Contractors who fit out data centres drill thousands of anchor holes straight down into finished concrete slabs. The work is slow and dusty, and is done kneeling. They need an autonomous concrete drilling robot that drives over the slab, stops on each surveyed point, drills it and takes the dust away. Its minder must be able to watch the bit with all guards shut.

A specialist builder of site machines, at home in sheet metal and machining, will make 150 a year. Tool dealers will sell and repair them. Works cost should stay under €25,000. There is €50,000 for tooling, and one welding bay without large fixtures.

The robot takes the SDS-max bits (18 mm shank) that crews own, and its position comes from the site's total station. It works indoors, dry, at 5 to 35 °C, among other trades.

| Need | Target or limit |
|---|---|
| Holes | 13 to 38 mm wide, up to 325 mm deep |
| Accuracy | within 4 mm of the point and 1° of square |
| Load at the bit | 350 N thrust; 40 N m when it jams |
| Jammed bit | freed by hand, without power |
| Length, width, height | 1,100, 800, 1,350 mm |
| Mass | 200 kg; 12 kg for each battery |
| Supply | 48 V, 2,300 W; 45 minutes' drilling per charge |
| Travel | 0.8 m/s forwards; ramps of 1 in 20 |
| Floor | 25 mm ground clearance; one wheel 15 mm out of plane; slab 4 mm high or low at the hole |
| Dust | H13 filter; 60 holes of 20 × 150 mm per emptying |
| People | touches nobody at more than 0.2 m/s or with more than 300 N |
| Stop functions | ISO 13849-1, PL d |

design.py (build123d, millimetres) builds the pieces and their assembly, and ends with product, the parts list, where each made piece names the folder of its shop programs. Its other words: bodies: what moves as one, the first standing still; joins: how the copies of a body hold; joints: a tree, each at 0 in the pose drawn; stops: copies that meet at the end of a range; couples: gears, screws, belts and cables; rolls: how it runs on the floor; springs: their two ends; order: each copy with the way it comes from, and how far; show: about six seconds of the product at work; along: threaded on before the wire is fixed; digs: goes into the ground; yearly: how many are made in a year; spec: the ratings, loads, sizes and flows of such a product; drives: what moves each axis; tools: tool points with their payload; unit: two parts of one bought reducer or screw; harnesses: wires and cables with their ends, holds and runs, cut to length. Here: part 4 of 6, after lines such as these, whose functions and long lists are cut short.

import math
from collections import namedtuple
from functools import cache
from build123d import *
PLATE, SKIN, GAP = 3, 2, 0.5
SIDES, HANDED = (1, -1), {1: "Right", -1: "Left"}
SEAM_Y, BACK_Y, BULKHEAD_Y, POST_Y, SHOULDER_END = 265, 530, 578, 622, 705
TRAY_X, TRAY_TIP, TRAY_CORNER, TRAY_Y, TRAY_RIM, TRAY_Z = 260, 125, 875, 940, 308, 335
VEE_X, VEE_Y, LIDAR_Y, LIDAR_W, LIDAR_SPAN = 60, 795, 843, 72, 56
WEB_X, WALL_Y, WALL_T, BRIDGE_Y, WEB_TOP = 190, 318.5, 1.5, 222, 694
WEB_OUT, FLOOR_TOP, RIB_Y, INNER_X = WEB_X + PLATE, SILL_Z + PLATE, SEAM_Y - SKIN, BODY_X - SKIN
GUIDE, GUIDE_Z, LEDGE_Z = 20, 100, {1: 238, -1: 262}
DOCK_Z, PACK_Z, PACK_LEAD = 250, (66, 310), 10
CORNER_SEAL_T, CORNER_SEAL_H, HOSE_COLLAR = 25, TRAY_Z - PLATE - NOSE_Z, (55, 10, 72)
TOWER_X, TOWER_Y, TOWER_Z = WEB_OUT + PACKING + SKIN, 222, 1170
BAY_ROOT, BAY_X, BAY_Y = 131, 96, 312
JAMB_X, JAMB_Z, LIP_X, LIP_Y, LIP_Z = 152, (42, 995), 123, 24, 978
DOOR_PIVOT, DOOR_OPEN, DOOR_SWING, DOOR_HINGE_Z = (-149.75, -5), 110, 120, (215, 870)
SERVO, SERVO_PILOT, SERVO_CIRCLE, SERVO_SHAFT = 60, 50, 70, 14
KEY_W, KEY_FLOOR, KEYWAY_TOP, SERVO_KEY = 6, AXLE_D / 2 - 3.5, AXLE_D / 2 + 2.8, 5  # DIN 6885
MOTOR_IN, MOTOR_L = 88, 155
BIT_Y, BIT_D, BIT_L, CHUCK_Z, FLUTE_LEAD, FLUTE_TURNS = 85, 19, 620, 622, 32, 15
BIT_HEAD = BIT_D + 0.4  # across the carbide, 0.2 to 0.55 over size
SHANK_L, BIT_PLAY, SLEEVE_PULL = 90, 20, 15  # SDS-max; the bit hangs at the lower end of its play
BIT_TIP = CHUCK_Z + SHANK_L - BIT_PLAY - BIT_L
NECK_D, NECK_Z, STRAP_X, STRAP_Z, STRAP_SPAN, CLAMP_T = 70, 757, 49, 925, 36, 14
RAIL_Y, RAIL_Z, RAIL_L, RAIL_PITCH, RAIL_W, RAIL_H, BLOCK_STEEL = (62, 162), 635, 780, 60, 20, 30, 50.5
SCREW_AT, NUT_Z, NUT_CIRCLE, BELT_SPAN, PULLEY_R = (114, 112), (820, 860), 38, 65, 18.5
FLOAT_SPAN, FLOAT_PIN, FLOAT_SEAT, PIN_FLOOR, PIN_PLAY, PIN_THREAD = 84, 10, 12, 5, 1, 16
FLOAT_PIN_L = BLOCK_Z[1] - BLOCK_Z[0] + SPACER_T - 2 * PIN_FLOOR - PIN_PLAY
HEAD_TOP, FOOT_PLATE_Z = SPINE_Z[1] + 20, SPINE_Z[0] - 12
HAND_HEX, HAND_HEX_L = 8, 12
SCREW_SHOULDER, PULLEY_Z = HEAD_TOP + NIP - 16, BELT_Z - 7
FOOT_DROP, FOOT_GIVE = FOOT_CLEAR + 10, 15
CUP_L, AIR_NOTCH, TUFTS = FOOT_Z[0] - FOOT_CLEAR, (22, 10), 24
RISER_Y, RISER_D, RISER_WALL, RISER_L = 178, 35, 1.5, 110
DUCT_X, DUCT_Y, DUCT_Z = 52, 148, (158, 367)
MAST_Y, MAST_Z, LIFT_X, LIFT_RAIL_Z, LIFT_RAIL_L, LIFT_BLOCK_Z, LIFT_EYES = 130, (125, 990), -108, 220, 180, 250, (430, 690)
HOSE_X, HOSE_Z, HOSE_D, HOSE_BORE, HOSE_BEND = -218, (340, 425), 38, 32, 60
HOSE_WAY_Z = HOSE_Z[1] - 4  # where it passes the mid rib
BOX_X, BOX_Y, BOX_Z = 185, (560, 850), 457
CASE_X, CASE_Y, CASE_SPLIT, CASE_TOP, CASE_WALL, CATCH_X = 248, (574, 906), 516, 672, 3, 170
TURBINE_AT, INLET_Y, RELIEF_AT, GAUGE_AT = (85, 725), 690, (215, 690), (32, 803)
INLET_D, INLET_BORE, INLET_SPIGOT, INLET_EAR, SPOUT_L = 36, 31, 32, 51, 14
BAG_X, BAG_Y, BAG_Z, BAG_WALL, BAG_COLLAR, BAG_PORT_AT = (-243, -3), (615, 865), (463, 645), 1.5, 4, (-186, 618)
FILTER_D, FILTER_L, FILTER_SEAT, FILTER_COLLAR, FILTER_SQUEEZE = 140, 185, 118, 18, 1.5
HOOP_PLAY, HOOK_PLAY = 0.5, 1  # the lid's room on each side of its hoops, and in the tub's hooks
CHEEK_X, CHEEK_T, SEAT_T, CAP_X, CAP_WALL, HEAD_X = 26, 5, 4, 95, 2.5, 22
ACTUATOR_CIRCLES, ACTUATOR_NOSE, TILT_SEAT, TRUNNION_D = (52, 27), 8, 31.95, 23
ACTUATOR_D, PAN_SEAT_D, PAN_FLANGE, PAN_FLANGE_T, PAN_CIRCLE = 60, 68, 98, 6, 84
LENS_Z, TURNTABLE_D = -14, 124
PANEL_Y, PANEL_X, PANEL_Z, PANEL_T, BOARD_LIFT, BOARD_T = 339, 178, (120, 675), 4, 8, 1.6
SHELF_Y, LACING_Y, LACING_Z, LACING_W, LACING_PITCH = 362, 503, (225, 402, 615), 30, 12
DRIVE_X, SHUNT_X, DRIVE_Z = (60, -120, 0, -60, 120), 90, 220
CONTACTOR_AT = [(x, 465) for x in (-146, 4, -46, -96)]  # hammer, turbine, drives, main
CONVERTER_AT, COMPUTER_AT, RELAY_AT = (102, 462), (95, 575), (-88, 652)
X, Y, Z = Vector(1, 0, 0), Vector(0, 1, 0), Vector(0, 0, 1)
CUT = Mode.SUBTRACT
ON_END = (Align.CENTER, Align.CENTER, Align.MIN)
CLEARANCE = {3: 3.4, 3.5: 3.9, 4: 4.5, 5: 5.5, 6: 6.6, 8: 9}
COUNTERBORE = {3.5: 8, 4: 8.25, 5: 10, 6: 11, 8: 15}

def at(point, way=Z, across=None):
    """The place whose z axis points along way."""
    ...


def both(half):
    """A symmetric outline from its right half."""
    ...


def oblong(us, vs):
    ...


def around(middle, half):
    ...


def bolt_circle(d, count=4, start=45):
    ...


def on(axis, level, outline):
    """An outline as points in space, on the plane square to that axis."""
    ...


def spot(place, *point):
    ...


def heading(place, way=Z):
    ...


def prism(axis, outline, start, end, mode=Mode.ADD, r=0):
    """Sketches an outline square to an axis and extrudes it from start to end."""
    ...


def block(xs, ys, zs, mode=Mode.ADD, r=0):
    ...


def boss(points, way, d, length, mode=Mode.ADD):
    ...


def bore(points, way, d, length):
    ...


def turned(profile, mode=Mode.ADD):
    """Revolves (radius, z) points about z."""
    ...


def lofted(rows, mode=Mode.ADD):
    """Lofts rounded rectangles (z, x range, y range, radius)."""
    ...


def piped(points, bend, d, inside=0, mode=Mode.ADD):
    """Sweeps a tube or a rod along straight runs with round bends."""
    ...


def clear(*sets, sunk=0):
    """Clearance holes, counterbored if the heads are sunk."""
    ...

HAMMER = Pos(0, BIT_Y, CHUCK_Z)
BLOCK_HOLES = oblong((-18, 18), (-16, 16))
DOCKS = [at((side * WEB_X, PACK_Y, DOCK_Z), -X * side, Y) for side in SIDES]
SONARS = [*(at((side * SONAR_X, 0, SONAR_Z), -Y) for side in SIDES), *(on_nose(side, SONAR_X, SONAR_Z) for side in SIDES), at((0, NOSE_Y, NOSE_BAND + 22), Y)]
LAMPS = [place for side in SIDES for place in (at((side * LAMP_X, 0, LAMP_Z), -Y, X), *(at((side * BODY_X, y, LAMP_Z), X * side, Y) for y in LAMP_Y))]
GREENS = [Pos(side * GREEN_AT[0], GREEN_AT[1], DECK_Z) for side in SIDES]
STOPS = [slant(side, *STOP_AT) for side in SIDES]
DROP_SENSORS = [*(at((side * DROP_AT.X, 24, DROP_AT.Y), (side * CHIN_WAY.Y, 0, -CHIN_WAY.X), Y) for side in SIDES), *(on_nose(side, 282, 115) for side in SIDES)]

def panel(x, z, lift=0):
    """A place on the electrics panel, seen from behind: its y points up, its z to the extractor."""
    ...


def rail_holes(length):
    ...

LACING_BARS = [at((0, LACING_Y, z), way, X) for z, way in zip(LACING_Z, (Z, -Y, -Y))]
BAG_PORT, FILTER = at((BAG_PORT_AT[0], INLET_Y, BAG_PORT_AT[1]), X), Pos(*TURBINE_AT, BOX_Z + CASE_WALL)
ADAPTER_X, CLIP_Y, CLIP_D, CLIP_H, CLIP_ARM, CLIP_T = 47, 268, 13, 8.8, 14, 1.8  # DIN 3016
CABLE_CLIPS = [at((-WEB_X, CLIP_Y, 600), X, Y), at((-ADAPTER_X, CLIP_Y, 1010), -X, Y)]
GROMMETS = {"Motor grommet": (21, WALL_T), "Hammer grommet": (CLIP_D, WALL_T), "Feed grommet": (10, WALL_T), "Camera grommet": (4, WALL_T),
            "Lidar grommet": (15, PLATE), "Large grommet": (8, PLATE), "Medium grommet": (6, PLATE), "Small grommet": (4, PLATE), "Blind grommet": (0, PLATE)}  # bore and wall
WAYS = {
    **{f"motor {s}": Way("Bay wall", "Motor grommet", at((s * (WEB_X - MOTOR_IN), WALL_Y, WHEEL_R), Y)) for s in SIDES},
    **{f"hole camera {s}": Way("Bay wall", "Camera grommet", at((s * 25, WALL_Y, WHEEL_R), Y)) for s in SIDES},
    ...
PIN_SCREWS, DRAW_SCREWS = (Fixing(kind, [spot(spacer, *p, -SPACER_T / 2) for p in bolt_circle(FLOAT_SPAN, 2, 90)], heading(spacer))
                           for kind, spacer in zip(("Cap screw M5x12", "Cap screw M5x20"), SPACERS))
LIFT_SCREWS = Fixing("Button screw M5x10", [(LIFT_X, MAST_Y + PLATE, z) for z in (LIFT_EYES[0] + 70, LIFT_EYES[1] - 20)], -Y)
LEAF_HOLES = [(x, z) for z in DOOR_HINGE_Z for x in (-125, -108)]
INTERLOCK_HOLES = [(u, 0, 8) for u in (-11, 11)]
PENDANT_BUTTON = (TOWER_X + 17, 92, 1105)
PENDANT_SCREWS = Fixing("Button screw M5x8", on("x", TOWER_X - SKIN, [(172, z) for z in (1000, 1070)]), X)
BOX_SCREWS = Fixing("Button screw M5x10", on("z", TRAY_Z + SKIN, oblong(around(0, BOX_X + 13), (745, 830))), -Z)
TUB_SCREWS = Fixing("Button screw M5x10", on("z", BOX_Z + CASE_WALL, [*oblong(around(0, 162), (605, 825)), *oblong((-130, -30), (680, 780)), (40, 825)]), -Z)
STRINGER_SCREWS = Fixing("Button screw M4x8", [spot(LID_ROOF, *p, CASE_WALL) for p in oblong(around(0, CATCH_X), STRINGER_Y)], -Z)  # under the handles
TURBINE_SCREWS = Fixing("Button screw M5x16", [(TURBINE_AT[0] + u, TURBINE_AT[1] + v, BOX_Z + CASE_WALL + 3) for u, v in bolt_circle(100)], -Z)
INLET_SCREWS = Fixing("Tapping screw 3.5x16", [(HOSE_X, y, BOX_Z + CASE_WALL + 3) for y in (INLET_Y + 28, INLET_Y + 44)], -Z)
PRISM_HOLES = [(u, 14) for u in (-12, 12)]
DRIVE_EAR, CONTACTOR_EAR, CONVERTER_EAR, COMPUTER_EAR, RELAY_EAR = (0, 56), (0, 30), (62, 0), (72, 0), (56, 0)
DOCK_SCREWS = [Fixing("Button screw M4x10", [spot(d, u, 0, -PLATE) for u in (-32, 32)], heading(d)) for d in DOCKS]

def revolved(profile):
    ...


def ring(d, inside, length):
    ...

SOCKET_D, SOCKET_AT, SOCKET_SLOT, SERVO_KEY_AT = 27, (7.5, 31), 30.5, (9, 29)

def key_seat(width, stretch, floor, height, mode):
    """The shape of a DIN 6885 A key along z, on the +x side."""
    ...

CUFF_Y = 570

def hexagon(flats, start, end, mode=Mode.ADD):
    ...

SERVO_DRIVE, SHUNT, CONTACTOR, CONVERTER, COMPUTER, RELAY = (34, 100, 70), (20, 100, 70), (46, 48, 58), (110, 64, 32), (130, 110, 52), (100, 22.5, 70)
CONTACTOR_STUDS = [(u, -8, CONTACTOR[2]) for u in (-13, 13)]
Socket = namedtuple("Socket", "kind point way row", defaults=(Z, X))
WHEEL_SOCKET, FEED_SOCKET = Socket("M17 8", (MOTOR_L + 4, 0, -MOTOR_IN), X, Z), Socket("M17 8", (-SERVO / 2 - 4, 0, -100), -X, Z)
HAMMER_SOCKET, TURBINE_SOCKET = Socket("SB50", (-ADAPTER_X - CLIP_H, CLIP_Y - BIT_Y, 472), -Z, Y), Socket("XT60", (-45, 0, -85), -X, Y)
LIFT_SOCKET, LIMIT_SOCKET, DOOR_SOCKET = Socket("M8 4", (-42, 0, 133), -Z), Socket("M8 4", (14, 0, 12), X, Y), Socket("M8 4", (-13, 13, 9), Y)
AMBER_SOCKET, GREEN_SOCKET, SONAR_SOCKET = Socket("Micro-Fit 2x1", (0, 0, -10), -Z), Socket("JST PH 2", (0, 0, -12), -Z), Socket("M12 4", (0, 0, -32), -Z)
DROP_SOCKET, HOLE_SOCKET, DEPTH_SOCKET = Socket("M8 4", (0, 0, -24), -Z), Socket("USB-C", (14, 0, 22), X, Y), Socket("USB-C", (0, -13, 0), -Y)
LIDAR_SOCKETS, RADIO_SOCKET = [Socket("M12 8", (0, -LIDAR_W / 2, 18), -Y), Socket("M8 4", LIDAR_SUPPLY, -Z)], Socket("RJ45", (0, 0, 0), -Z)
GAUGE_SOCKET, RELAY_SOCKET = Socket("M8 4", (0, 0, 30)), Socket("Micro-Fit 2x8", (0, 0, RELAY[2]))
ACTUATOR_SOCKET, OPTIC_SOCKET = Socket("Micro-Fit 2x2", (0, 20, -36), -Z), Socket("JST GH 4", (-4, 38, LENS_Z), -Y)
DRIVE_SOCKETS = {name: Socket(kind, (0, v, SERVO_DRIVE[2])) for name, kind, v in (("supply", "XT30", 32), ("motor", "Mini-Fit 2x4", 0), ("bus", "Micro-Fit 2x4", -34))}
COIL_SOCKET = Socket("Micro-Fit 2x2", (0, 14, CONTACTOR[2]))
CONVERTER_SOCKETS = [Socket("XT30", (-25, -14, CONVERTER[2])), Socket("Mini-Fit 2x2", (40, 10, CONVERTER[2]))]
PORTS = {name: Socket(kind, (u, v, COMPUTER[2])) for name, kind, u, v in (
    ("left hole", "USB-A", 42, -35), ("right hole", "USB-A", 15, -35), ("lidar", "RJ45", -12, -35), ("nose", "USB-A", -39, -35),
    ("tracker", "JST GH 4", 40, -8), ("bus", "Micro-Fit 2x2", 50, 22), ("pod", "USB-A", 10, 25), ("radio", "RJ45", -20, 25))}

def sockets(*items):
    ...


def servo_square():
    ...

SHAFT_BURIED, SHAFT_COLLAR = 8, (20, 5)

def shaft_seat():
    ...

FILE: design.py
def make_wheel_motor():
    """Flange, planetary stages, bevel stage, then motor, brake and encoder"""
    with BuildPart() as part:
        prism("z", servo_square(), -8, 0, r=5)
        boss([(0, 0, 0)], Z, SERVO_PILOT - 0.03, 6)
        boss([(0, 0, 0)], -Z, SERVO - 3, MOTOR_IN)
        for start, end in ((-SERVO / 2, 38), (40, 112), (114, MOTOR_L)):
            prism("x", [(u, v - MOTOR_IN) for u, v in servo_square()], start, end, r=6)
        boss([(0, 0, -MOTOR_IN)], X, SERVO - 4, MOTOR_L)
        boss([WHEEL_SOCKET.point], -X, 17, 6)
        sockets(WHEEL_SOCKET)
        shaft_seat()
        bore(on("z", 0, bolt_circle(SERVO_CIRCLE)), -Z, 5, 8)
    return part.part


def make_keyed_shaft():
    with BuildPart() as part:
        boss([(0, 0, -SHAFT_BURIED)], Z, SERVO_SHAFT, SHAFT_BURIED + 30)
        boss([(0, 0, -SHAFT_BURIED)], Z, *SHAFT_COLLAR)
        key_seat(SERVO_KEY, SERVO_KEY_AT, 4, SERVO_KEY, Mode.ADD)
    return part.part


def make_feed_motor():
    with BuildPart() as part:
        for start, end in ((-8, 0), (-105, -11), (-150, -107)):
            prism("z", servo_square(), start, end, r=6)
        boss([(0, 0, 0)], -Z, SERVO - 4, 150)
        boss([(0, 0, 0)], Z, SERVO_PILOT, 3)
        boss([FEED_SOCKET.point], X, 17, 10)
        sockets(FEED_SOCKET)
        shaft_seat()
        bore(on("z", 0, bolt_circle(SERVO_CIRCLE)), -Z, 5, 8)
    return part.part


def rail_section(play=0):
    side = RAIL_W / 2 + play
    return both([(side, 0), (side, 6), (side - 2.7, 8.5), (side - 2.7, 11), (side, 13.5 - play), (side, 17.5 + play)])


def make_rail(length):
    with BuildPart() as part:
        prism("x", rail_section(), -length / 2, length / 2)
        bore([(u, 0, 0) for u in rail_holes(length)], Z, 6, 9)
        bore([(u, 0, 9) for u in rail_holes(length)], Z, 9.5, 9)
    return part.part


def make_rail_block():
    with BuildPart() as part:
        block(around(0, BLOCK_STEEL / 2), (-22, 22), (4.6, RAIL_H))
        block(around(0, 38.75), (-21, 21), (5, RAIL_H - 1))
        prism("x", rail_section(0.04), -40, 40, CUT)
        bore(on("z", RAIL_H, BLOCK_HOLES), -Z, 5, 6)
    return part.part


FLOATING_Z = FOOT_PLATE_Z + 3
THREAD_L = SCREW_SHOULDER - FLOATING_Z - 8


def make_ball_screw():
    """A socket spanner reaches its hexagon through the open door. About 2 N m slips the motor's brake, which holds again when the hand lets go:
    with no power, 18 turns lift the hammer off a jammed bit while the other hand holds the chuck's sleeve back"""
    journal = [(r, FLOATING_Z + z) for r, z in ((0, -4), (5, -4), (5, -1.1), (4.8, -1.1), (4.8, 0), (5, 0), (5, 8), (8, 8))]
    with BuildPart() as part:
        turned([*journal, (8, SCREW_SHOULDER), (6, SCREW_SHOULDER), (6, PULLEY_Z), (5, PULLEY_Z), (5, PULLEY_Z + 22), (0, PULLEY_Z + 22)])
        block((-6, -4), (-6, 6), (PULLEY_Z + 12, PULLEY_Z + 22), CUT)
        hexagon(HAND_HEX, FLOATING_Z - 4, FLOATING_Z - 4 - HAND_HEX_L)
    return part.part


PIN_ENDS = [(Z * (s * FLOAT_PIN_L - PIN_PLAY) / 2, -Z * s) for s in SIDES]


def make_float_pin():
    with BuildPart() as part:
        boss([PIN_ENDS[0][0]], -Z, FLOAT_PIN, FLOAT_PIN_L)
        chamfer(part.edges().filter_by(GeomType.CIRCLE), 0.5)
        for end, way in PIN_ENDS:
            bore([end], way, DRAW_SCREWS.d, PIN_THREAD)
    return part.part


def make_ball_nut():
    with BuildPart() as part:
        turned([(8, -40), (14, -40), (14, 0), (24, 0), (24, 10), (8, 10)])
        block((-20, 20), (-25, 25), (-40, 10), Mode.INTERSECT)
        bore(on("z", 0, bolt_circle(38)), Z, CLEARANCE[5], 10)
    return part.part


def make_pulley(shaft):
    """HTD 5M, 24 teeth."""
    with BuildPart() as part:
        turned([(shaft / 2, 0), (21, 0), (21, 1.5), (PULLEY_R, 1.5), (PULLEY_R, 12.5), (21, 12.5), (21, 14), (13.5, 14), (13.5, 22), (shaft / 2, 22)])
        bore(on("z", 1.5, bolt_circle(2 * PULLEY_R - 1.2, 24, 7.5)), Z, 3.1, 11)
        bore([(0, 0, 18)], -X, 4, 14)
        if shaft == SERVO_SHAFT:
            block((0, shaft / 2 + 2.3), (-2.5, 2.5), (0, 22), CUT)
    return part.part


def make_set_screw():
    with BuildPart() as part:
        boss([(0, 0, 0)], -Z, 4, 6)
        hexagon(2, -2, 0, CUT)
    return part.part


def make_belt():
    with BuildPart() as part:
        with BuildSketch():
            SlotCenterToCenter(BELT_SPAN, 2 * PULLEY_R + 3.6, rotation=90)
            SlotCenterToCenter(BELT_SPAN, 2 * PULLEY_R, rotation=90, mode=CUT)
        extrude(amount=4.5, both=True)
    return part.part


def make_hammer_body():
    """Neck, gear case, motor housing and rear handle; z runs up from the chuck's nose."""
    case, narrow = ((-40, 40), (-45, 45), 14), ((-35, 35), (-36, 36), 24)
    with BuildPart() as part:
        turned([(20.05, 106.5), (31, 106.5), (33, 112), (33, 122), (NECK_D / 2, 124), (NECK_D / 2, 146), (37, 148), (37, 168), (36, 169), (37, 170), (37, 215), (0, 215), (0, 120), (20.05, 120)])
        lofted([(196, *narrow), (228, *case), (385, *case), (405, *narrow)])
        prism("y", oblong((-47, 47), (240, 358)), 30, 200, r=26)
        prism("x", [(-25, 400), (-25, 500), (175, 500), (175, 350), (135, 350), (135, 462), (20, 462), (20, 400)], -21, 21, r=10)
        prism("y", both([(8, 240), (17, 252), (17, 292)]), -45, -44, CUT, r=4)
        for k in range(4):
            block((-13, 13), (-45, -40), around(254 + 10 * k, 1.5), CUT)
        for k in range(5):
            for s in SIDES:
                block((s * 44, s * 47), around(115 + 10 * k, 2), (275, 323), CUT)
        for z in (232, 326):
            with BuildPart(mode=CUT):
                block((-41, 41), (-46, 29), around(z, 0.6))
                block((-39, 39), (-44, 45), around(z, 1), CUT, r=13)
        for s in SIDES:
            block((s * 36, s * 38), (-0.6, 0.6), (172, 196), CUT)
            block((s * 39, s * 41), (-0.6, 0.6), (232, 290), CUT)
            bore([(s * 22, -45, z) for z in (240, 334)], Y, 6, 4)
        bore([(0, -45, 358)], Y, 36, 4)
        bore([(-40, -10, STRAP_Z - CHUCK_Z)], X, 8, 14)
    return part.part


def make_mode_dial():
    with BuildPart() as part:
        Cylinder(18, 5, align=ON_END)
        block((-4, 4), (-16, 16), (5, 11), r=3)
    return part.part


CLIP_THREAD = spot(CABLE_CLIPS[1], CLIP_ARM, 0, 0) - HAMMER.position


def make_hammer_adapter():
    with BuildPart() as part:
        prism("y", oblong(around(0, ADAPTER_X), (372, 496)), 175, 205, r=8)
        block((-ADAPTER_X - 20, 10 - ADAPTER_X), (161, 205), (HAMMER_SOCKET.point[2], 496), r=3)
        sockets(HAMMER_SOCKET)
        bore([CLIP_THREAD], X, 5, 9)
    return part.part


def drive_keys(play, start, mode):
    """The three open drive grooves of an SDS-max shank."""
    with Locations((0, 0, start)):
        with PolarLocations(8.5, 2, 150, 120):
            Box(3 + play, 4 + play, SHANK_L - start, align=ON_END, mode=mode)
        with Locations((8.5, 0)):
            Box(3 + play, 4 + play, SHANK_L - start, align=ON_END, mode=mode)


# Inside the chuck, up from its nose
HOLDER_R, KEYS_Z, LOCK_D, LOCK_L, LOCK_Z, LOCK_LIFT, COLLAR_Z = 14, 15, 8, 19, 33, 3.2, 76
LOCKS = [(0, s * (HOLDER_R - LOCK_D / 2), LOCK_Z) for s in SIDES]
CHUCK_SPRING_Z = (LOCK_Z + LOCK_L, COLLAR_Z + 6)


def make_chuck():
    """The tool holder and its ribbed collar. The rollers' slots narrow inward, so that they stay when the bit is out."""
    ribs = [p for k in range(3) for p in ((30, 81 + 8 * k), (28.5, 83 + 8 * k), (30, 85 + 8 * k))]
    with BuildPart() as part:
        turned([(9.05, 0), (HOLDER_R, 0), (HOLDER_R, CHUCK_SPRING_Z[1]), (19, CHUCK_SPRING_Z[1]), (19, COLLAR_Z), (30, COLLAR_Z), *ribs, (30, 106), (20, 106), (20, 120),
                (0, 120), (0, SHANK_L), (9.05, SHANK_L)])
        drive_keys(0, KEYS_Z, Mode.ADD)
        bore(LOCKS, Z, LOCK_D + 0.1, LOCK_L)
        for _, y, _ in LOCKS:
            block(around(0, LOCK_D / 2 + 0.05), (y, 2 * y), (LOCK_Z, LOCK_Z + LOCK_L), CUT)
    return part.part


def make_chuck_sleeve():
    """Its land holds the two rollers in the shank's closed grooves. Pulled back against its spring, it lets them out into its recess."""
    land, recess, floor = HOLDER_R + 0.05, HOLDER_R + LOCK_LIFT + 0.3, COLLAR_Z - SLEEVE_PULL
    edge = CHUCK_SPRING_Z[0] - SLEEVE_PULL + 0.5
    return revolved([(recess, 20), (28, 20), (33, 45), (33, COLLAR_Z + 3), (30.3, COLLAR_Z + 3), (30.3, floor), (19, floor), (19, CHUCK_SPRING_Z[0]), (land, CHUCK_SPRING_Z[0]),
                     (land, edge + 3), (recess, edge)])


def make_dust_cap():
    return revolved([(HOLDER_R - 0.35, 0), (19, 0), (22, 7), (27, 8), (27, 15), (HOLDER_R - 0.35, 15)])


def make_bit():
    """It hangs on the rollers by the upper ends of its closed grooves; on the slab it rides up by BIT_PLAY to the striker."""
    tip, top = BIT_TIP - CHUCK_Z, SHANK_L - BIT_PLAY
    start = tip + 10
    r, core, end = BIT_D / 2, 5.5, start + FLUTE_LEAD * FLUTE_TURNS
    with BuildPart() as land:
        with BuildSketch(Plane.XZ):
            Polygon((core - 0.5, -4), (r - 0.6, -2.5), (r - 0.6, 2.5), (core - 0.5, 4), align=None)
        sweep(path=Edge.make_helix(FLUTE_LEAD, FLUTE_LEAD, core), is_frenet=True)
    with BuildPart() as part:
        turned([(0, tip), (BIT_HEAD / 2, tip + 4), (BIT_HEAD / 2, start + 1), (core + 2, start + 5), (core, start + 5),
                (core, end - 5), (9, end - 5), (9, top - 2), (7, top), (0, top)])  # SDS-max
        add([Pos(0, 0, start + FLUTE_LEAD * k) * Rot(0, 0, turn) * land.part for k in range(FLUTE_TURNS) for turn in (40, 220)])
        drive_keys(0.1, KEYS_Z - BIT_PLAY - 1, CUT)
        bore([Vector(p) + Z * LOCK_L for p in LOCKS], -Z, LOCK_D + 0.2, LOCK_L + BIT_PLAY + 1)
    return part.part


def make_brush_ring():
    """Its open tufts stop flying chips and pass the air. Drawn free, 2.5% under the cup's size."""
    height = AIR_NOTCH[1]
    with BuildPart() as part:
        turned([(26, 0), (28, 0), (25.5, height + 1), (25.5, 18), (21.9, 18), (21.9, 15.9), (21.1, 15.9), (21.1, 14.1), (21.9, 14.1), (21.9, height + 1), (23.5, height + 1)])
        with PolarLocations(26, TUFTS):
            Box(8, 4, height, align=ON_END, mode=CUT)
    return part.part


def make_lift_case():
    with BuildPart() as part:
        block((-18, 18), (-18, 22), (30, 240), r=6)
        block((-62, 18), (-20, 22), (228, 272), r=10)
        boss([(-42, 0, 228)], -Z, 38, 95)
        bore([(0, 0, 30)], Z, 16.1, 140)
        bore([(0, 0, 160 - FOOT_DROP)], Z, 22.1, FOOT_DROP + 10)
        bore([(0, 22, p.Z - LIFT_EYES[0]) for p in LIFT_SCREWS.points], -Y, 5, 9)
        sockets(LIFT_SOCKET)
    return part.part


def make_lift_rod():
    return revolved([(3, 0), (10, 0), (10, 14), (7.9, 14), (8, 16), (8, 160), (11, 160), (11, 170), (0, 170), (0, 13), (3, 13)])

def make_actuator_case():
    r = ACTUATOR_D / 2 - 0.015  # h7
    with BuildPart() as part:
        turned([(8, -36), (r - 2, -36), (r, -34), (r, 0), (18.05, 0), (18.05, -10), (8, -10)])
        bore(on("z", 0, bolt_circle(ACTUATOR_CIRCLES[0])), -Z, 3, 8)
        bore(on("z", 0, bolt_circle(ACTUATOR_CIRCLES[0], 2, 0)), -Z, 3, SEAT_T + 1)
        sockets(ACTUATOR_SOCKET)
    return part.part


def make_actuator_output():
    with BuildPart() as part:
        turned(oblong((8, 18), (-10, ACTUATOR_NOSE)))
        bore(on("z", 0, bolt_circle(ACTUATOR_CIRCLES[1])), Z, 3, ACTUATOR_NOSE)
        bore(on("z", ACTUATOR_NOSE, bolt_circle(ACTUATOR_CIRCLES[1], 2, 0)), -Z, 3, SEAT_T + 1)
    return part.part


def make_optic():
    with BuildPart() as part:
        face = HEAD_X - SEAT_T
        block((face - 3, face), (44, 60), around(LENS_Z, 26))
        block((-13, face), (38, 62), around(LENS_Z, 14), r=2)
        boss([(0, 62, LENS_Z)], Y, 15, 9)
        bore([(0, 52, LENS_Z + dz) for dz in (-21, 21)], X, CLEARANCE[3], face)
        sockets(OPTIC_SOCKET)
    return part.part


def make_prism():
    """A corner cube behind a rectangular window."""
    with BuildPart() as part:
        block((-18, 18), (-21, 21), (0, 4), r=3)
        turned([(0, -7), (4, -7), (11, -3), (11, 0), (0, 0)])
        bore(on("z", 0, PRISM_HOLES), Z, CLEARANCE[3.5], 4)
    return part.part


def sector(centre, r, start, end):
    return [centre, *((centre[0] + r * math.cos(a), centre[1] + r * math.sin(a)) for a in (math.radians(start + (end - start) * k / 4) for k in range(5)))]


def knuckle(centre, d, swing, first, fixed):
    """Half of a hinge's barrel along z; a dog on the fixed half stops the other at both ends of its swing."""
    with BuildPart() as part:
        if fixed:
            boss([(*centre, -20)], Z, d, 40)
            prism("z", sector(centre, d, first + 40, first + 360), -10, 10, CUT)
            boss([(*centre, -7)], Z, d, 17, CUT)
            boss([(*centre, -20)], Z, 4, 40)
        else:
            boss([(*centre, -9.95)], Z, d, 19.9)
            prism("z", sector(centre, d, first, first + 40 + swing), -10, -6.9, CUT)
            bore([(*centre, -10)], Z, 4.1, 20)
    return part.part


def make_door_hinge_base():
    with BuildPart() as part:
        add(knuckle(DOOR_PIVOT, 9, DOOR_SWING, 150, True))
        prism("z", [(-JAMB_X, 0), (-150, 0), (-150, LIP_Y - 3), (-149, LIP_Y - 2), (-98, LIP_Y - 2), (-98, 48), (1 - LIP_X, 48), (1 - LIP_X, LIP_Y), (-150, LIP_Y), (-JAMB_X, LIP_Y - 2)], -20, 20)
        for s in SIDES:
            block((-JAMB_X, -150), (-3, 0), (s * 10, s * 20))
        bore([(-134, 0, dz) for dz in (-9, 9)], Y, CLEARANCE[4], LIP_Y)
    return part.part


def make_door_hinge_leaf():
    with BuildPart() as part:
        add(knuckle(DOOR_PIVOT, 9, DOOR_SWING, 150, False))
        block((-149.7, -147.7), (-2, 2 * SKIN), (-6.5, 9.5))
        block((-149.7, -68), (SKIN, 2 * SKIN), (-18, 18))
        prism("z", [(-98, 4), (-68, 4), (-68, 12), (-76, 20), (-90, 20)], -18, 18)
        bore([(x, 0, 0) for x, _ in LEAF_HOLES[:2]], Y, CLEARANCE[4], 5)
    return part.part


HATCH_SWING = 150


def make_hatch_hinge(fixed):
    way = 1 if fixed else -1
    with BuildPart() as part:
        add(Plane.XZ * knuckle((0, 5), 9, HATCH_SWING, 290, fixed))
        block((way * 5, way * 23), (-20, 20), (0, 3), r=1)
        for ys in ((-19, -10), (10, 19)) if fixed else ((-9.5, 6.5),):
            block((way * 1.5, way * 7), ys, (0, 3))
        bore([(way * 15, v, 0) for v in (-13, 13)], Z, CLEARANCE[4], 3)
    return part.part


def make_latch_body():
    with BuildPart() as part:
        turned([(4.05, -11), (8, -11), (8, 0), (11, 0), (11, 2), (4.05, 2)])
        prism("z", sector((0, 0), 7.5, -105, 15), 0.2, 2, CUT)
    return part.part


def make_latch_lever():
    with BuildPart() as part:
        block((-86, 11), (-9, 9), (2.05, 7), r=7)
        boss([(0, 0, -11.05)], Z, 8, 14)
        prism("z", sector((0, 0), 7, -15, 15), 0.3, 3)
        block((-2.5, 2.5), (-2.5, 2.5), (-14, -11))
    return part.part


def make_latch_tongue():
    with BuildPart() as part:
        prism("y", [(-8, -14), (16, -14), (25, -5), (42, -5), (42, -SKIN), (24, -SKIN), (15, -11.05), (-8, -11.05)], -8, 8)
        block((-2.5, 2.5), (-2.5, 2.5), (-14, -11), CUT)
    return part.part


def pack_section(inset):
    body, wide = (BULKHEAD_Y - RIB_Y) / 2 - GUIDE - 0.8 - inset, 149 - inset
    low, high = PACK_Z[0] + inset - DOCK_Z, PACK_Z[1] - inset - DOCK_Z
    return [p for s in SIDES for p in [(s * body, low), (s * body, LEDGE_Z[s] + inset - DOCK_Z), (s * wide, LEDGE_Z[s] + inset - DOCK_Z), (s * wide, high)][::s]]


def make_battery():
    """About its plug. It hangs by its shoulders, level with handle and plug, so that a pull doesn't cock it.
    The shoulders are unequal, so it enters one way only, and its leading end tapers all round"""
    with BuildPart() as part:
        for x, inset in ((6, PACK_LEAD), (30, 0)):
            with BuildSketch(Plane.YZ.offset(x)):
                Polygon(*pack_section(inset), align=None)
        loft(ruled=True)
        prism("x", pack_section(0), 30, 118)
        block((-12, 6), around(0, 18), around(0, 8))
        chamfer(part.edges().group_by(Axis.X)[0], 2)
        prism("x", oblong((-62, 62), (-50, 50)), 60, 118, CUT, r=12)
        prism("y", oblong((106, 118), (-10, 10)), -62, 62, r=5)
    return part.part


def make_dock():
    with BuildPart() as part:
        block((-40, 40), (-15, 15), (0, 9), r=4)
        block((-24, 24), (-14, 14), (0, 20), r=3)
        block(around(0, 18.1), around(0, 8.1), (0, 9), CUT)
        bore([(u, 0, 0) for u in (-32, 32)], Z, 4, 9)
    return part.part


def make_lamp():
    with BuildPart() as part:
        lofted([(0, (-28, 28), (-11, 11), 2), (5, (-28, 28), (-11, 11), 2), (23, (-25, 25), (-8, 8), 2)])
        boss([(0, 0, 0)], -Z, 10, 10)
        sockets(AMBER_SOCKET)
    return part.part


def make_green_lamp():
    with BuildPart() as part:
        Cylinder(13, 17, align=ON_END)
        fillet(part.edges().sort_by(Axis.Z)[-1], 9)
        boss([(0, 0, 0)], -Z, 16, 12)
        sockets(GREEN_SOCKET)
    return part.part


def make_sonar():
    with BuildPart() as part:
        turned([(0, -32), (9, -32), (9, 0), (16, 0), (16, 5), (14, 9), (10, 9), (8, 3), (0, 3)])
        sockets(SONAR_SOCKET)
    return part.part


def make_stop_body():
    return revolved([(0, -13), (11, -13), (11, 0), (16, 0), (17, 14), (15, 19), (9.05, 19), (9.05, 5), (0, 5)])


def make_stop_head():
    with BuildPart() as part:
        turned([(0, 5), (9, 5), (9, 23), (20, 27), (20, 43), (0, 45)])
        fillet(part.edges().filter_by(GeomType.CIRCLE).sort_by(Axis.Z)[-1], 4)
    return part.part


def make_key_switch():
    with BuildPart() as part:
        turned([(0, -13), (11, -13), (11, 0), (17, 0), (16, 10), (0, 10)])
        block((-3, 3), (-14, 14), (10, 24), r=2)
    return part.part


def make_contact_block():
    with BuildPart() as part:
        Cylinder(14.5, 13, align=ON_END)
        block((-19, 19), (-10, 10), (13, 42), r=2)
        bore([(0, 0, 0)], Z, 22, 12)
    return part.part


def make_limit_switch():
    with BuildPart() as part:
        block((-26, 26), (-9, 9), (0, 3), r=4)
        block((-14, 14), (-9, 9), (0, 19), r=2)
        bore([(u, 0, 0) for u in (-21, 21)], Z, CLEARANCE[4], 3)
        sockets(LIMIT_SOCKET)
    return part.part


def make_drop_sensor():
    with BuildPart() as part:
        turned([(0, -24), (9, -24), (9, 0), (12, 0), (11, 2.5), (0, 2.5)])
        sockets(DROP_SOCKET)
    return part.part


def make_vacuum_sensor():
    with BuildPart() as part:
        hexagon(17, 0, 8)
        turned([(1.5, -12), (5, -12), (5, 0), (8, 0), (8, 30), (0, 30), (0, 0), (1.5, 0)])
        sockets(GAUGE_SOCKET)
    return part.part


def make_relief_valve():
    with BuildPart() as part:
        turned([(13, -10), (16, -10), (16, 0), (22, 0), (22, 42), (19, 45), (0, 45), (0, 4), (13, 4)])
        for u, v in bolt_circle(44):
            bore([(u, v, 18)], (-u, -v, 0), 14, 8)
    return part.part


def make_hole_camera():
    """A flanged box whose lens looks down at the hole."""
    with BuildPart() as part:
        block((-12, 12), (-26, 26), (0, 3), r=4)
        block((-14, 14), (-14, 14), (0, 32), r=3)
        boss([(0, 0, 16)], Z - X, 16, 27)
        bore([(0, v, 0) for v in (-21, 21)], Z, CLEARANCE[4], 3)
        sockets(HOLE_SOCKET)
    return part.part


def make_depth_camera():
    with BuildPart() as part:
        prism("y", oblong((-62, 62), (-12, 12)), -13, 13, r=5)
        bore([(u, 13, 0) for u in (-47, 0, 47)], -Y, 11, 1.5)
        bore([(u, 0, 12) for u in (-40, 40)], -Z, 4, 9)
        sockets(DEPTH_SOCKET)
    return part.part


def make_lidar():
    with BuildPart() as part:
        block(around(0, LIDAR_W / 2), around(0, LIDAR_W / 2), (0, 34), r=14)
        turned([(0, 34), (33, 34), (33, 40), (28, 70), (30, 71), (29, 78), (20, 82), (0, 82)])
        bore([(u, 0, 0) for u in around(0, LIDAR_SPAN / 2)], Z, 4, 9)
        sockets(*LIDAR_SOCKETS)
    return part.part


def make_tow_ring():
    with BuildPart() as part:
        Cylinder(11, 16, align=ON_END)
        boss([(0, 0, 0)], -Z, 8, 10)
        with Locations((0, 22, 9)):
            Torus(22, 4.5)
    return part.part


def make_radio():
    with BuildPart() as part:
        block((-62, 62), (-27, 27), (0, 46), r=6)
        fillet(part.edges().group_by(Axis.Z)[-1], 3)
        for s in SIDES:
            block((s * 59, s * 62), (-18, 18), (14, 28), CUT)
        bore([(u, 0, 0) for u in (-45, 45)], Z, 4, 10)
        sockets(RADIO_SOCKET)
    return part.part


def make_pendant():
    with BuildPart() as part:
        prism("x", [(155, 945), (190, 945), (196, 1060), (186, 1119), (146, 1119), (146, 1075), (155, 1050)], TOWER_X, TOWER_X + 30, r=8)
        prism("x", oblong((92, 160), (1093, 1117)), TOWER_X + 6, TOWER_X + 29, r=4)
        bore([p + X * SKIN for p in PENDANT_SCREWS.points], X, 5, 8)
        bore([PENDANT_BUTTON], Y, 12, 14)
    return part.part


def make_knob():
    return revolved([(2, 0), (7, 0), (5, 10), (12.5, 14), (12.5, 17), (9, 20), (0, 20), (0, 10), (2, 10)])


def make_interlock():
    """The shut door's tag stands 7 from its face"""
    with BuildPart() as part:
        block((-18.5, 18.5), (-13, 13), (0, 18), r=2)
        bore(INTERLOCK_HOLES, -Z, CLEARANCE[4], 8)
        bore(INTERLOCK_HOLES, Z, COUNTERBORE[4], 10)
        sockets(DOOR_SOCKET)
    return part.part


def make_door_tag():
    with BuildPart() as part:
        block((-18.5, 18.5), (-9, 9), (0, 18), r=2)
        bore([(u, 0, 0) for u, _, _ in INTERLOCK_HOLES], Z, 4, 10)
    return part.part


def case_plan(grow, corner=26):
    x, (near, far) = CASE_X + grow, (CASE_Y[0] - min(grow, 4), CASE_Y[1] + min(grow, 14))
    return both([(x - corner, near), (x, near + corner), (x, far - corner), (x - corner, far)])


CASE_RIBS = [s * (CATCH_X + dx) for s in SIDES for dx in (-35, 35)]
CASE_SIDE_RIBS = (635, 820)


def make_case_gasket():
    """Drawn free, 3.6 high; the lid presses it into its 2.5 groove."""
    with BuildPart() as part:
        prism("z", case_plan(2.5, 27.5), CASE_SPLIT - 2.5, CASE_SPLIT + 1.1, r=12)
        prism("z", case_plan(-1.5, 25), CASE_SPLIT - 2.5, CASE_SPLIT + 1.1, CUT, r=9)
    return part.part


def make_case_tub():
    """A stock tub, ordered with its floor drilled. Two hooks hold the lid's near edge. Ports and screws are bedded in sealant."""
    with BuildPart() as part:
        lip = CASE_SPLIT - 5
        prism("z", case_plan(0), BOX_Z, CASE_SPLIT, r=10)
        prism("z", case_plan(32, 14), lip, CASE_SPLIT, r=6)
        for x in CASE_RIBS:
            prism("x", [(CASE_Y[1] - 1, BOX_Z), (CASE_Y[1] + 13, BOX_Z + 18), (CASE_Y[1] + 13, lip), (CASE_Y[1] - 1, lip)], *around(x, 4))
        for y in (610, *CASE_SIDE_RIBS, 872):
            prism("y", both([(CASE_X - 1, BOX_Z + 4), (CASE_X + 28, BOX_Z + 22), (CASE_X + 28, lip)]), *around(y, 2))
        block(around(0, CASE_X + 28), (608, 874), (BOX_Z + 22, BOX_Z + 26))
        prism("z", case_plan(-CASE_WALL, 24), BOX_Z + CASE_WALL, CASE_SPLIT, CUT, r=8)
        add(make_case_gasket(), mode=CUT)
        hook = [(-3, -5), (-9, -5), (-9, 9), (-HOOK_PLAY, 9), (-HOOK_PLAY, 5.5), (-HOOK_PLAY - 0.5, 5), (-4 - HOOK_PLAY, 5), (-4 - HOOK_PLAY, 0), (-3, 0)]
        for s in SIDES:
            prism("x", [(CASE_Y[0] + y, CASE_SPLIT + z) for y, z in hook], *around(s * 80, 25))
        for place, d in ((TURBINE_AT, 50), ((HOSE_X, INLET_Y), 36.5), (RELIEF_AT, 32.5), (GAUGE_AT, 10.5)):
            bore([(*place, BOX_Z)], Z, d, CASE_WALL)
        clear(TUB_SCREWS, TURBINE_SCREWS, INLET_SCREWS)
    return part.part


def make_case_lid():
    with BuildPart() as part:
        near, far = CASE_Y
        prism("z", case_plan(0), CASE_SPLIT, CASE_TOP)
        chamfer(part.edges().group_by(Axis.Z)[-1], 16)
        prism("z", case_plan(32, 14), CASE_SPLIT, CASE_SPLIT + 5, r=6)
        for x in CASE_RIBS:
            prism("x", [(near - 3, CASE_SPLIT), (far + 13, CASE_SPLIT), (far + 13, CASE_TOP - 18), (far - 12, CASE_TOP + 6), (near + 16, CASE_TOP + 6), (near - 3, CASE_TOP - 14)], *around(x, 7))
        for y in CASE_SIDE_RIBS:
            prism("y", both([(CASE_X + 6, CASE_SPLIT), (CASE_X + 6, CASE_TOP - 16), (CASE_X - 14, CASE_TOP + 3)]), *around(y, 11))
        with BuildPart(mode=CUT) as room:
            prism("z", case_plan(-CASE_WALL, 24), CASE_SPLIT, CASE_TOP - CASE_WALL)
            chamfer(room.edges().group_by(Axis.Z)[-1], 15)
        clear(STRINGER_SCREWS)
    return part.part


def make_case_handle():
    with BuildPart() as part:
        block((-24, 24), (CASE_SIDE_RIBS[0] + 16, CASE_SIDE_RIBS[1] - 16), (0, 10), r=6)
        block((-24, 6), (CASE_SIDE_RIBS[0] + 38, CASE_SIDE_RIBS[1] - 38), (0, 5), CUT)
    return part.part


def make_catch():
    """About the edge of the case's two flanges, which it draws together."""
    with BuildPart() as part:
        prism("x", [(-9, 5), (0, 5), (0, -5), (-9, -5), (-9, -32), (10, -38), (13, -33), (8, -26), (10, 10), (2, 20), (-9, 20)], -17, 17)
        block((-10, 10), (6, 14), (-22, 6), CUT)
    return part.part


def make_turbine():
    with BuildPart() as part:
        turned([(0, -105), (38, -105), (42, -52), (62, -46), (66, -40), (66, -3), (63, 0), (22, 0), (22, -34), (0, -34)])
        for way in (X, Y):
            bore([way * -70 - Z * 24], way, 18, 140)
        bore(on("z", 0, bolt_circle(100)), -Z, 5, 9)
        boss([TURBINE_SOCKET.point], X, 24, 12)
        sockets(TURBINE_SOCKET)
    return part.part


def make_filter():
    """Its cap ends 2 under two of the lid's hoops, which keep it on its seat"""
    with BuildPart() as part:
        pleats = [p for pair in zip(bolt_circle(FILTER_D - 2, 30, 0), bolt_circle(FILTER_SEAT + 6, 30, 6)) for p in pair]
        prism("z", pleats, FILTER_COLLAR, FILTER_L - 10)
        boss([(0, 0, FILTER_L)], -Z, FILTER_D, 10)
        bore([(0, 0, 0)], Z, FILTER_SEAT, FILTER_L - 8)
    return part.part


def make_filter_collar():
    """A radial seal, drawn free; the seat takes 12% of its wall"""
    return ring(FILTER_D, FILTER_SEAT - 2 * FILTER_SQUEEZE, FILTER_COLLAR)


def make_bag():
    """It stands in the tub, folded round the standpipe; its collar is at the top and shuts as it is pulled off"""
    with BuildPart() as part:
        for inset, mode in ((0, Mode.ADD), (BAG_WALL, CUT)):
            with BuildPart(mode=mode):
                block(*((low + inset, high - inset) for low, high in (BAG_X, BAG_Y, BAG_Z)), r=35 - inset)
                block((BAG_X[0] - 20, BAG_PORT_AT[0] + inset), (INLET_Y - 32 - inset, INLET_Y + INLET_EAR + 4 + inset), BAG_Z, CUT, r=5 + inset)
        boss([BAG_PORT.position], X, INLET_D + 12, BAG_COLLAR)
        bore([BAG_PORT.position], X, INLET_D - 1, BAG_COLLAR)
    return part.part


HOSE_RUN = [(-DUCT_X - 3, RISER_Y, HOSE_Z[0]), (HOSE_X, RISER_Y, HOSE_Z[0]), (HOSE_X, RISER_Y + 80, HOSE_Z[1]), (HOSE_X, CUFF_Y, HOSE_Z[1])]


def make_hose():
    with BuildPart() as part:
        piped(HOSE_RUN, HOSE_BEND, HOSE_D, HOSE_BORE)
    return part.part


def make_hose_collar():
    """Closes the mid rib round the hose, between the drill bay's dust and the electrics; its hole is drawn stretched"""
    (width, thick, height), face = HOSE_COLLAR, RIB_Y - PLATE
    with BuildPart() as part:
        prism("y", oblong((-WEB_OUT - width, -WEB_OUT), around(HOSE_WAY_Z, height / 2)), face - thick, face, r=10)
        piped(HOSE_RUN, HOSE_BEND, HOSE_D, mode=CUT)
    return part.part


def make_panel_unit(size, ear, mouths, fins=0):
    """A boxed unit with two mounting ears and, if it runs warm, fins."""
    with BuildPart() as part:
        block(around(0, size[0] / 2), around(0, size[1] / 2), (0, size[2]), r=3)
        block(around(0, ear[0] + 6), around(0, ear[1] + 6), (0, 3), r=2)
        for k in range(fins):
            block(around(10 * (k - (fins - 1) / 2), 3), (size[1] / 2 - 8, size[1]), (6, size[2]), CUT)
        bore([(s * ear[0], s * ear[1], 0) for s in SIDES], Z, CLEARANCE[4], 3)
        sockets(*mouths)
    return part.part


def make_contactor():
    with BuildPart() as part:
        add(make_panel_unit(CONTACTOR, CONTACTOR_EAR, [COIL_SOCKET]))
        boss(CONTACTOR_STUDS, Z, 6, 12)
    return part.part


def make_tie_mount():
    with BuildPart() as part:
        block((-12, 12), (-12, 12), (0, 2), r=2)
        block((-5, 5), (-4, 4), (2, TIE_H))
        block((-3, 3), (-4, 4), (2, TIE_H - 2), CUT)
    return part.part


def behind(place, depth=SKIN):
    """Where a nut bears on the back of the panel."""
    return place * Pos(0, 0, -depth) * Rot(180, 0, 0)


def copies(piece, places):
    return [place * piece for place in places]


# ---------------------------------------------------------------- Wiring
#
# Rails
#   VBAT 48 V, 50 A, from either pack or both: each comes in through a 60 A fuse and an ideal diode, so neither can charge the other, and reports on CAN.
#   Contactor 4 makes MAIN of it. Behind that lie HAMMER 27 A (fuse 40 A, contactor 1) and DRIVES 24 A (30 A, contactor 3; 15 A at each drive).
#   DRIVES is precharged through 47 ohms before contactor 3 closes, and the shunt regulator on it burns all braking energy (85 J from 1 m/s).
#   TURBINE 12.5 A (20 A, contactor 2) and the converter (7.5 A), which the main switch starts, hang on VBAT.
#   +24V, 7 A, is fused on the control board for each loom's thinnest wire. +3V3 is made there, USB 5 V and PoE in the computer.
# Motors
#   Four wheel servos and the feed servo: one CANopen drive each, and one hybrid cable for phases, brake and encoder.
#   Hammer and turbine carry their own drivers and start with their contactors. Dust foot: H-bridge on the control board, by the left loom.
#   Pan and tilt carry their own drivers, on SAFE_B and CAN through the hollow shaft.
# Stop circuit, two channels, with neither the computer nor the control board's chip in it
#   Each output of the coded door switch runs through one pole of both stop buttons to the safety relay. The lidar's two outputs (FIELD) are its second pair of inputs.
#   The relay's SAFE_A feeds contactors 1 to 3 and the dust foot, its SAFE_B contactor 4, pan and tilt; either drops the drives' torque and brakes.
#   After a button or the door it resets from the main switch, and after the lidar once the field has been clear for 2 s;
#   both only if the mirror contacts of all four contactors are shut, so a welded one is found. It also trips when the computer's heartbeat stops.
#   The robot travels nose first. The lidar's field reaches 500 ahead and 100 to each side; from 1 m/s, 0.15 s of response and the brakes take 305.
#   The relay reads the four wheels' safe speeds. Door first, sideways and turning on the spot, where the lidar doesn't see, it allows 0.15 m/s (2 J),
#   and the drives' safe torque limit 250 N: enough to settle on a point or back out of a corner.
#   The key's "tow" contact hangs behind both stop buttons and only asks. From a standstill, with the torque off and both channels shut, the relay then gives
#   FREE_A and FREE_B, and a wheel's brake lifts only on both. A button, or more than 0.5 m/s, puts the brakes back on. The feed's brake stays on.
# Inputs
#   Sonars, drop sensors, feed limits and lamps reach the control board by the right, left and nose looms; the nose loom also supplies the lidar.
#   The vacuum sensor stops the drilling when the hose is blocked or off, or the bag is full.
#   Five cameras reach the computer by USB, lidar and radio by Ethernet, the radio with PoE.

TIE_H, TIE_MOUNTS = 6, {}
THIN, THICK = 4, 8  # across a camera lead, and across a loom or servo cable
COLOURS = {"+24V": "red", "+5V": "red", "GND": "black", "CANH": "yellow", "CANL": "green", "D+": "green", "SAFE": "orange"}
SWITCHED = {"HAMMER": 27, "TURBINE": 12.5, "DRIVES": 24, "MAIN": 50}
MIRRORS = ["+24V_L", "MIRROR_1", "MIRROR_2", "MIRROR_3", "DROPPED"]
# The power board's connectors, from J1: M5 studs, then plugs
STUDS = ["PACK_1", "GND 1", "PACK_2", "GND 2", "VBAT", "MAIN", "HAMMER_FUSED", "GND 3"]
OUTLETS = [*STUDS, "TURBINE_FUSED", "DRIVES_FUSED", "TURBINE", *(f"DRIVE_{k}" for k in range(1, 7)), "LOGIC"]


def bus(plus):
    return {1: plus, 2: "GND", 3: "CANH", 4: "CANL"}


def sensor(branch, signal):
    return {1: f"+24V_{branch}", 3: "GND", 4: signal}  # IEC 60947-5-2


def side_devices(hand):
    return {"amber 1": {1: f"+24V_{hand}", 2: f"AMBER_{hand}"}, "green": {1: f"+24V_{hand}", 2: "GREEN"}, "sonar": sensor(hand, f"SONAR_{hand}"), "drop": sensor(hand, f"DROP_{hand}")}


DRIVE_BUS = {**bus("+24V_D"), 5: "SAFE_A", 6: "SAFE_B"}
BRAKE_RELEASE = {7: "FREE_A", 8: "FREE_B"}
# The control board's plugs: each device's pins take the plug's next ways
LOOMS = {
    "J1": {"converter": {1: "+24V", 2: "GND", 3: "ON_A", 4: "ON_B"}},
    "J2": {"computer": bus("+24V_C")}, "J3": {"drive 2": {**DRIVE_BUS, **BRAKE_RELEASE}}, "J4": {"pan": bus("SAFE_B")},
    "J5": {f"coil {k}": {1: f"SAFE_{channel}", 2: f"K{k}", 3: MIRRORS[k - 1], 4: MIRRORS[k]} for k, channel in enumerate("AAAB", 1)},
    "J6": {**side_devices("R"), "stop": {1: "DOOR_A", 2: "STOP_A", 3: "DOOR_B", 4: "STOP_B"}, "top": sensor("R", "FEED_TOP"), "bottom": sensor("R", "FEED_BOTTOM"),
           "door": {**sensor("R", "DOOR_B"), 2: "DOOR_A"}},
    "J7": {**side_devices("L"), "stop": {1: "STOP_A", 2: "LOOP_A", 3: "STOP_B", 4: "LOOP_B"}, "main": {1: "ON_A", 2: "ON_B", 3: "+24V_L", 4: "RESET", 5: "LOOP_A", 6: "TOW"},
           "lift": {1: "LIFT_A", 3: "LIFT_B"}},
    "J8": {**{f"sonar {k}": sensor("N", f"SONAR_{k}") for k in (3, 4, 5)}, **{f"drop {k}": sensor("N", f"DROP_{k}") for k in (3, 4)},
           "lidar": {**sensor("N", "FIELD_B"), 2: "FIELD_A"}},
    "J9": {"relay": dict(enumerate(("+24V_A", "GND", "+24V_B", "DROPPED", "LOOP_A", "LOOP_B", "SAFE_A", "SAFE_B",
                                    "FIELD_A", "FIELD_B", "CANH", "CANL", "RESET", "TOW", "FREE_A", "FREE_B"), 1))},
    "J10": {f"pack {k}": {1: "CANH", 2: "CANL"} for k in (1, 2)}, "J11": {"gauge": sensor("N", "VACUUM")}}


def tie(host, point, face, along, bundle=THICK):
    """A cable tie, on a mount that is bonded to that face of its host."""
    name = f"Tie mount-{len(TIE_MOUNTS) + 1}"
    TIE_MOUNTS[name] = (host, at(point, face, along))
    return {"tie": name, "at": Vector(point) + face * (TIE_H + bundle / 2 + 0.3), "along": along}


def laced(bar, x, bundle=THICK):
    """A cable tie through the two slots of a lacing bar that lie nearest to x."""
    return {"tie": f"Lacing bar-{bar}", "at": spot(LACING_BARS[bar - 1], LACING_PITCH * round(x / LACING_PITCH), 0, bundle / 2 + 0.3), "along": heading(LACING_BARS[bar - 1], Y)}


def shelved(x, bundle=THICK):
    return tie("Electrics panel-1", (x, SHELF_Y, PANEL_Z[1]), Z, Y, bundle)


def on_web(side, outside, y, z, along, bundle=THICK):
    return tie("Right web-1" if side > 0 else "Left web-1", (side * (WEB_OUT if outside else WEB_X), y, z), X * (side if outside else -side), along, bundle)


def under_tray(x, y, bundle):
    return tie("Tray-1", (x, y, TRAY_Z - PLATE), -Z, Y, bundle)


def grommet(name):
    kind = WAYS[name].grommet
    return f"{kind}-{[other for other, way in WAYS.items() if way.grommet == kind].index(name) + 1}"


def through(name):
    way = WAYS[name]
    return {"by": grommet(name), "after": grommet(name), "at": spot(way.place, 0, 0, GROMMETS[way.grommet][1] / 2), "along": heading(way.place)}


def clipped(k):
    return {"by": f"Cable clip-{k}", "at": spot(CABLE_CLIPS[k - 1], 0, 0, CLIP_H), "along": Z}


def plug(copy, place, socket, **more):
    return {"on": copy, "by": socket.kind, "at": spot(place, *socket.point), "out": heading(place, socket.way), "row": heading(place, socket.row), "keyed": "numbered sleeve", **more}


def terminals(k, place, **more):
    return plug(f"Contact block-{k}", behind(place), Socket("ferrule", (0, 0, 42)), pitch=6, **more)


def power(name, **more):
    return {"board": "Power board-1", "ref": f"J{OUTLETS.index(name) + 1}", "keyed": "numbered sleeve and lead length", **more}


def lug(name, out):
    return power(name, by="ring M5", out=out)


def pole(k, n, way=-Y):
    return plug(f"Contactor-{k}", panel(*CONTACTOR_AT[k - 1]), Socket("ring M6", CONTACTOR_STUDS[n], way, Z))


def control(n):
    return {"board": "Control board-1", "ref": f"J{n}", "keyed": "numbered sleeve and lead length"}


def port(name):
    return plug("Computer-1", panel(*COMPUTER_AT), PORTS[name])


def servo_drive(k, name):
    return plug(f"Servo drive-{k}", panel(DRIVE_X[k - 1], DRIVE_Z), DRIVE_SOCKETS[name])


def colour(net):
    return COLOURS.get(net.split("_")[0], "white")


def loom(ref, gauge="AWG24", amps=0.2):
    ways = [(device, pin, net) for device, pins in LOOMS[ref].items() for pin, net in pins.items()]
    return [[net, f"a.{n}", f"{device}.{pin}", f"{gauge} {colour(net)}", 1 if "LIFT" in net else amps] for n, (device, pin, net) in enumerate(ways, 1)]


def daisy(ends, pins, gauge="AWG24", amps=0.2):
    return [[net, f"{a}.{pin}", f"{b}.{pin}", f"{gauge} {colour(net)}", amps] for a, b in zip(ends, ends[1:]) for pin, net in pins.items()]


def supply(net, gauge, amps, minus="a.1", plus="a.2"):
    return [["GND", minus, "b.1", f"AWG{gauge} silicone black", amps], [net, plus, "b.2", f"AWG{gauge} silicone red", amps]]


def ready_made(kind, d=THIN):
    return [{"kind": kind, "d": d, "from": "a", "to": "b", "amps": 0.5}]


def servo_cable(k, mm2=0.75, amps=6, d=THICK):
    cores = [("U", "brown", amps), ("V", "black", amps), ("W", "grey", amps), ("FE", "pink", 0), ("BRAKE+", "red 0.25 mm2", 0.3), ("BRAKE-", "blue 0.25 mm2", 0.3),
             ("DSL+", "white 0.14 mm2", 0.2), ("DSL-", "violet 0.14 mm2", 0.2)]
    return [{"kind": f"8x{mm2} screened robot cable, DSL hybrid with brake and encoder pairs each twisted and screened", "d": d, "from": "a", "to": "b",
             "cores": [[f"M{k}_{net}", str(n), str(n), *rest] for n, (net, *rest) in enumerate(cores, 1)]}]


def braided(*via):
    return {"via": list(via), "cover": "braid"}


def twisted(*via):
    return {"via": list(via), "cover": "twisted"}


def harness(name, after, ends, *runs, holds=None, **conductors):
    return {"name": name, "after": after, "ends": ends if isinstance(ends, dict) else dict(zip("ab", ends)), "holds": holds or {}, "runs": list(runs), **conductors}


def side_loom(side, ref, ends, holds, *runs):
    """Lamps, stop button, sonar and drop sensor of one side, and that side's share of the drill bay."""
    n = SIDES.index(side)
    lamps = [f"amber {k}" for k in (1, 2, 3, 4)]

    def p(x, y, z):
        return [side * x, y, z]

    ends = {"a": control(ref), "stop": terminals(n + 1, STOPS[n]), "green": plug(f"Green lamp-{n + 1}", GREENS[n], GREEN_SOCKET),
            "sonar": plug(f"Sonar-{n + 1}", SONARS[n], SONAR_SOCKET, after=f"Sonar nut-{n + 1}"), "drop": plug(f"Drop sensor-{n + 1}", DROP_SENSORS[n], DROP_SOCKET),
            **{name: plug(f"Amber lamp-{k + 1}", LAMPS[k], AMBER_SOCKET) for k, name in enumerate(lamps, 4 * n)}, **ends}
    ends[lamps[0]]["after"] = f"Lamp nut-{4 * n + 1}"
    holds = {"rear": on_web(side, True, 310, 590, Y), "front": on_web(side, True, 150, 590, Y, 6), "high": on_web(side, True, 85, 430, Z, 5), "low": on_web(side, True, 135, 260, Z, 5),
             **{name: through(f"{name} {side}") for name in ("rib", "web", "side", "lamp")}, **holds}
    return harness("Right loom" if side > 0 else "Left loom", WIRED, ends, *runs,
                   braided("rear", 51, "rib", 116, "front", 195, p(203, 100, 560), "high", 183, p(203, 112, 350), "low"),
                   ["front", 125, p(212, 185, 592), p(222, 212, 620), "green"], ["low", 140, p(215, 130, 205), "sonar"], ["low", 205, p(208, 122, 200), p(228, 60, 162), "drop"],
                   ["high", 150, p(204, 60, 345), lamps[0], 200, p(240, 50, 320), p(295, 130, 325), lamps[1], 125, p(295, 185, 335), "side", 180, p(295, 380, 338),
                    lamps[2], 195, p(295, 440, 338), "lamp", 120, p(295, 645, 345), lamps[3]],
                   holds=holds, wires=loom(f"J{ref}") + daisy(lamps, LOOMS[f"J{ref}"][lamps[0]]))


WIRED = DOCK_SCREWS[1].names[0]  # the bay is wired once the panel and both battery docks are in
BOXED = BOX_SCREWS.names[0]  # the extractor is plugged through its exhaust opening once it is screwed down
DRIVE_ROW = [f"drive {k}" for k in (2, 4, 3, 1, 5)]
FEED_CABLE = GROMMETS["Feed grommet"][0]
BAY_INWARD = Z.cross(Vector(BAY_X - BAY_ROOT, BAY_Y - TOWER_Y)).normalized()
BAY_SIDE = Vector(BAY_X + BAY_ROOT, BAY_Y + TOWER_Y) / 2 + BAY_INWARD * SKIN
HARNESSES = [
    *(harness(f"Battery lead {k}", WIRED, {"plus": lug(f"PACK_{k}", -Z), "minus": lug(f"GND {k}", -Z), "b": plug(f"Battery dock-{k}", DOCKS[k - 1], Socket("lead", (0, 0, 20)), pitch=9)},
              ["plus", 145, [s * 140, 390, 300], [s * 140, 424, 275], "b"], ["minus", 135, [s * 155, 365, 290], [s * 147, 395, 255], "b"], wires=supply(f"PACK_{k}", 6, SWITCHED["MAIN"], "minus.1", "plus.1"))
      for k, s in zip((1, 2), SIDES)),
    *(harness(f"{name} link", WIRED, (lug(net, Z), pole(k, n)), ["a", length, "b"], wires=[[net, "a.1", "b.1", f"AWG{gauge} silicone red", SWITCHED[load]]])
      for name, net, k, n, gauge, load, length in (("Battery", "VBAT", 4, 0, 6, "MAIN", 101), ("Main", "MAIN", 4, 1, 6, "MAIN", 101), ("Hammer", "HAMMER_FUSED", 1, 0, 8, "HAMMER", 90))),
    *(harness(f"Contactor loop {k}", WIRED, {"a": power(f"{net}_FUSED"), "b": pole(k, 0), "c": pole(k, 1)}, ["a", 68, "b"], ["a", 68, "c"],
              wires=[[net, "a.1", "b.1", "AWG12 silicone red", SWITCHED[net]], [f"{net}_FUSED", "a.2", "c.1", "AWG12 silicone red", SWITCHED[net]]]) for k, net in ((2, "TURBINE"), (3, "DRIVES"))),
    *(harness(f"Drive supply {k}", WIRED, (power(f"DRIVE_{k}"), servo_drive(k, "supply")), ["a", 130, [x, 436, 285], "b"], wires=supply(f"DRIVE_{k}", 16, 11 if k == 5 else 6))
      for k, x in enumerate(DRIVE_X, 1)),
    harness("Shunt lead", WIRED, (power("DRIVE_6"), plug("Shunt regulator-1", panel(SHUNT_X, DRIVE_Z), DRIVE_SOCKETS["supply"])), ["a", 130, [SHUNT_X, 436, 285], "b"], wires=supply("DRIVE_6", 16, 6)),
    harness("Converter supply", WIRED, (power("LOGIC"), plug("Converter-1", panel(*CONVERTER_AT), CONVERTER_SOCKETS[0])), ["a", 90, [124, 402, 420], "b"], wires=supply("LOGIC", 16, 4.5)),
    harness("Logic supply", WIRED, {"a": control(1), "converter": plug("Converter-1", panel(*CONVERTER_AT), CONVERTER_SOCKETS[1])}, ["a", 145, [25, 412, 512], "converter"], wires=loom("J1", "AWG16", 7)),
    harness("Computer lead", WIRED, {"a": control(2), "computer": port("bus")}, twisted("a", 115, [10, 420, 594], "computer"), wires=loom("J2", "AWG22", 1.8)),
    harness("Relay lead", WIRED, {"a": control(9), "relay": plug("Safety relay-1", panel(*RELAY_AT), RELAY_SOCKET)}, twisted("a", 135, [-94, 444, 625], "relay"), wires=loom("J9", "AWG22", 1.5)),

    harness("Drive bus", WIRED, {"a": control(3), **{f"drive {k}": servo_drive(k, "bus") for k in range(1, 6)}},
            twisted("a", 230, [-138, 470, 500], "bar", 270, [-140, 475, 260], [-140, 450, 190], DRIVE_ROW[0]),
            *(twisted(a, 88, [x, 436, 178], b) for a, b, x in zip(DRIVE_ROW, DRIVE_ROW[1:], range(-90, 91, 60))), holds={"bar": laced(2, -132, 5)},
            wires=loom("J3", "AWG22", 2) + daisy(DRIVE_ROW, DRIVE_BUS, "AWG22", 2) + daisy(DRIVE_ROW[:4], BRAKE_RELEASE, "AWG22")),
    harness("Pack bus", WIRED, {"a": control(10), **{f"pack {k}": plug(f"Battery dock-{k}", DOCKS[k - 1], Socket("lead", (19, 0, 20)), pitch=2) for k in (1, 2)}},
            twisted("a", 260, [-112, 465, 520], "bar"), twisted("bar", 370, [-60, 490, 320], [110, 470, 300], [150, 445, 255], "pack 1"), twisted("bar", 205, [-115, 470, 300], [-150, 445, 255], "pack 2"),
            holds={"bar": laced(2, -100, 3.4)}, wires=loom("J10")),
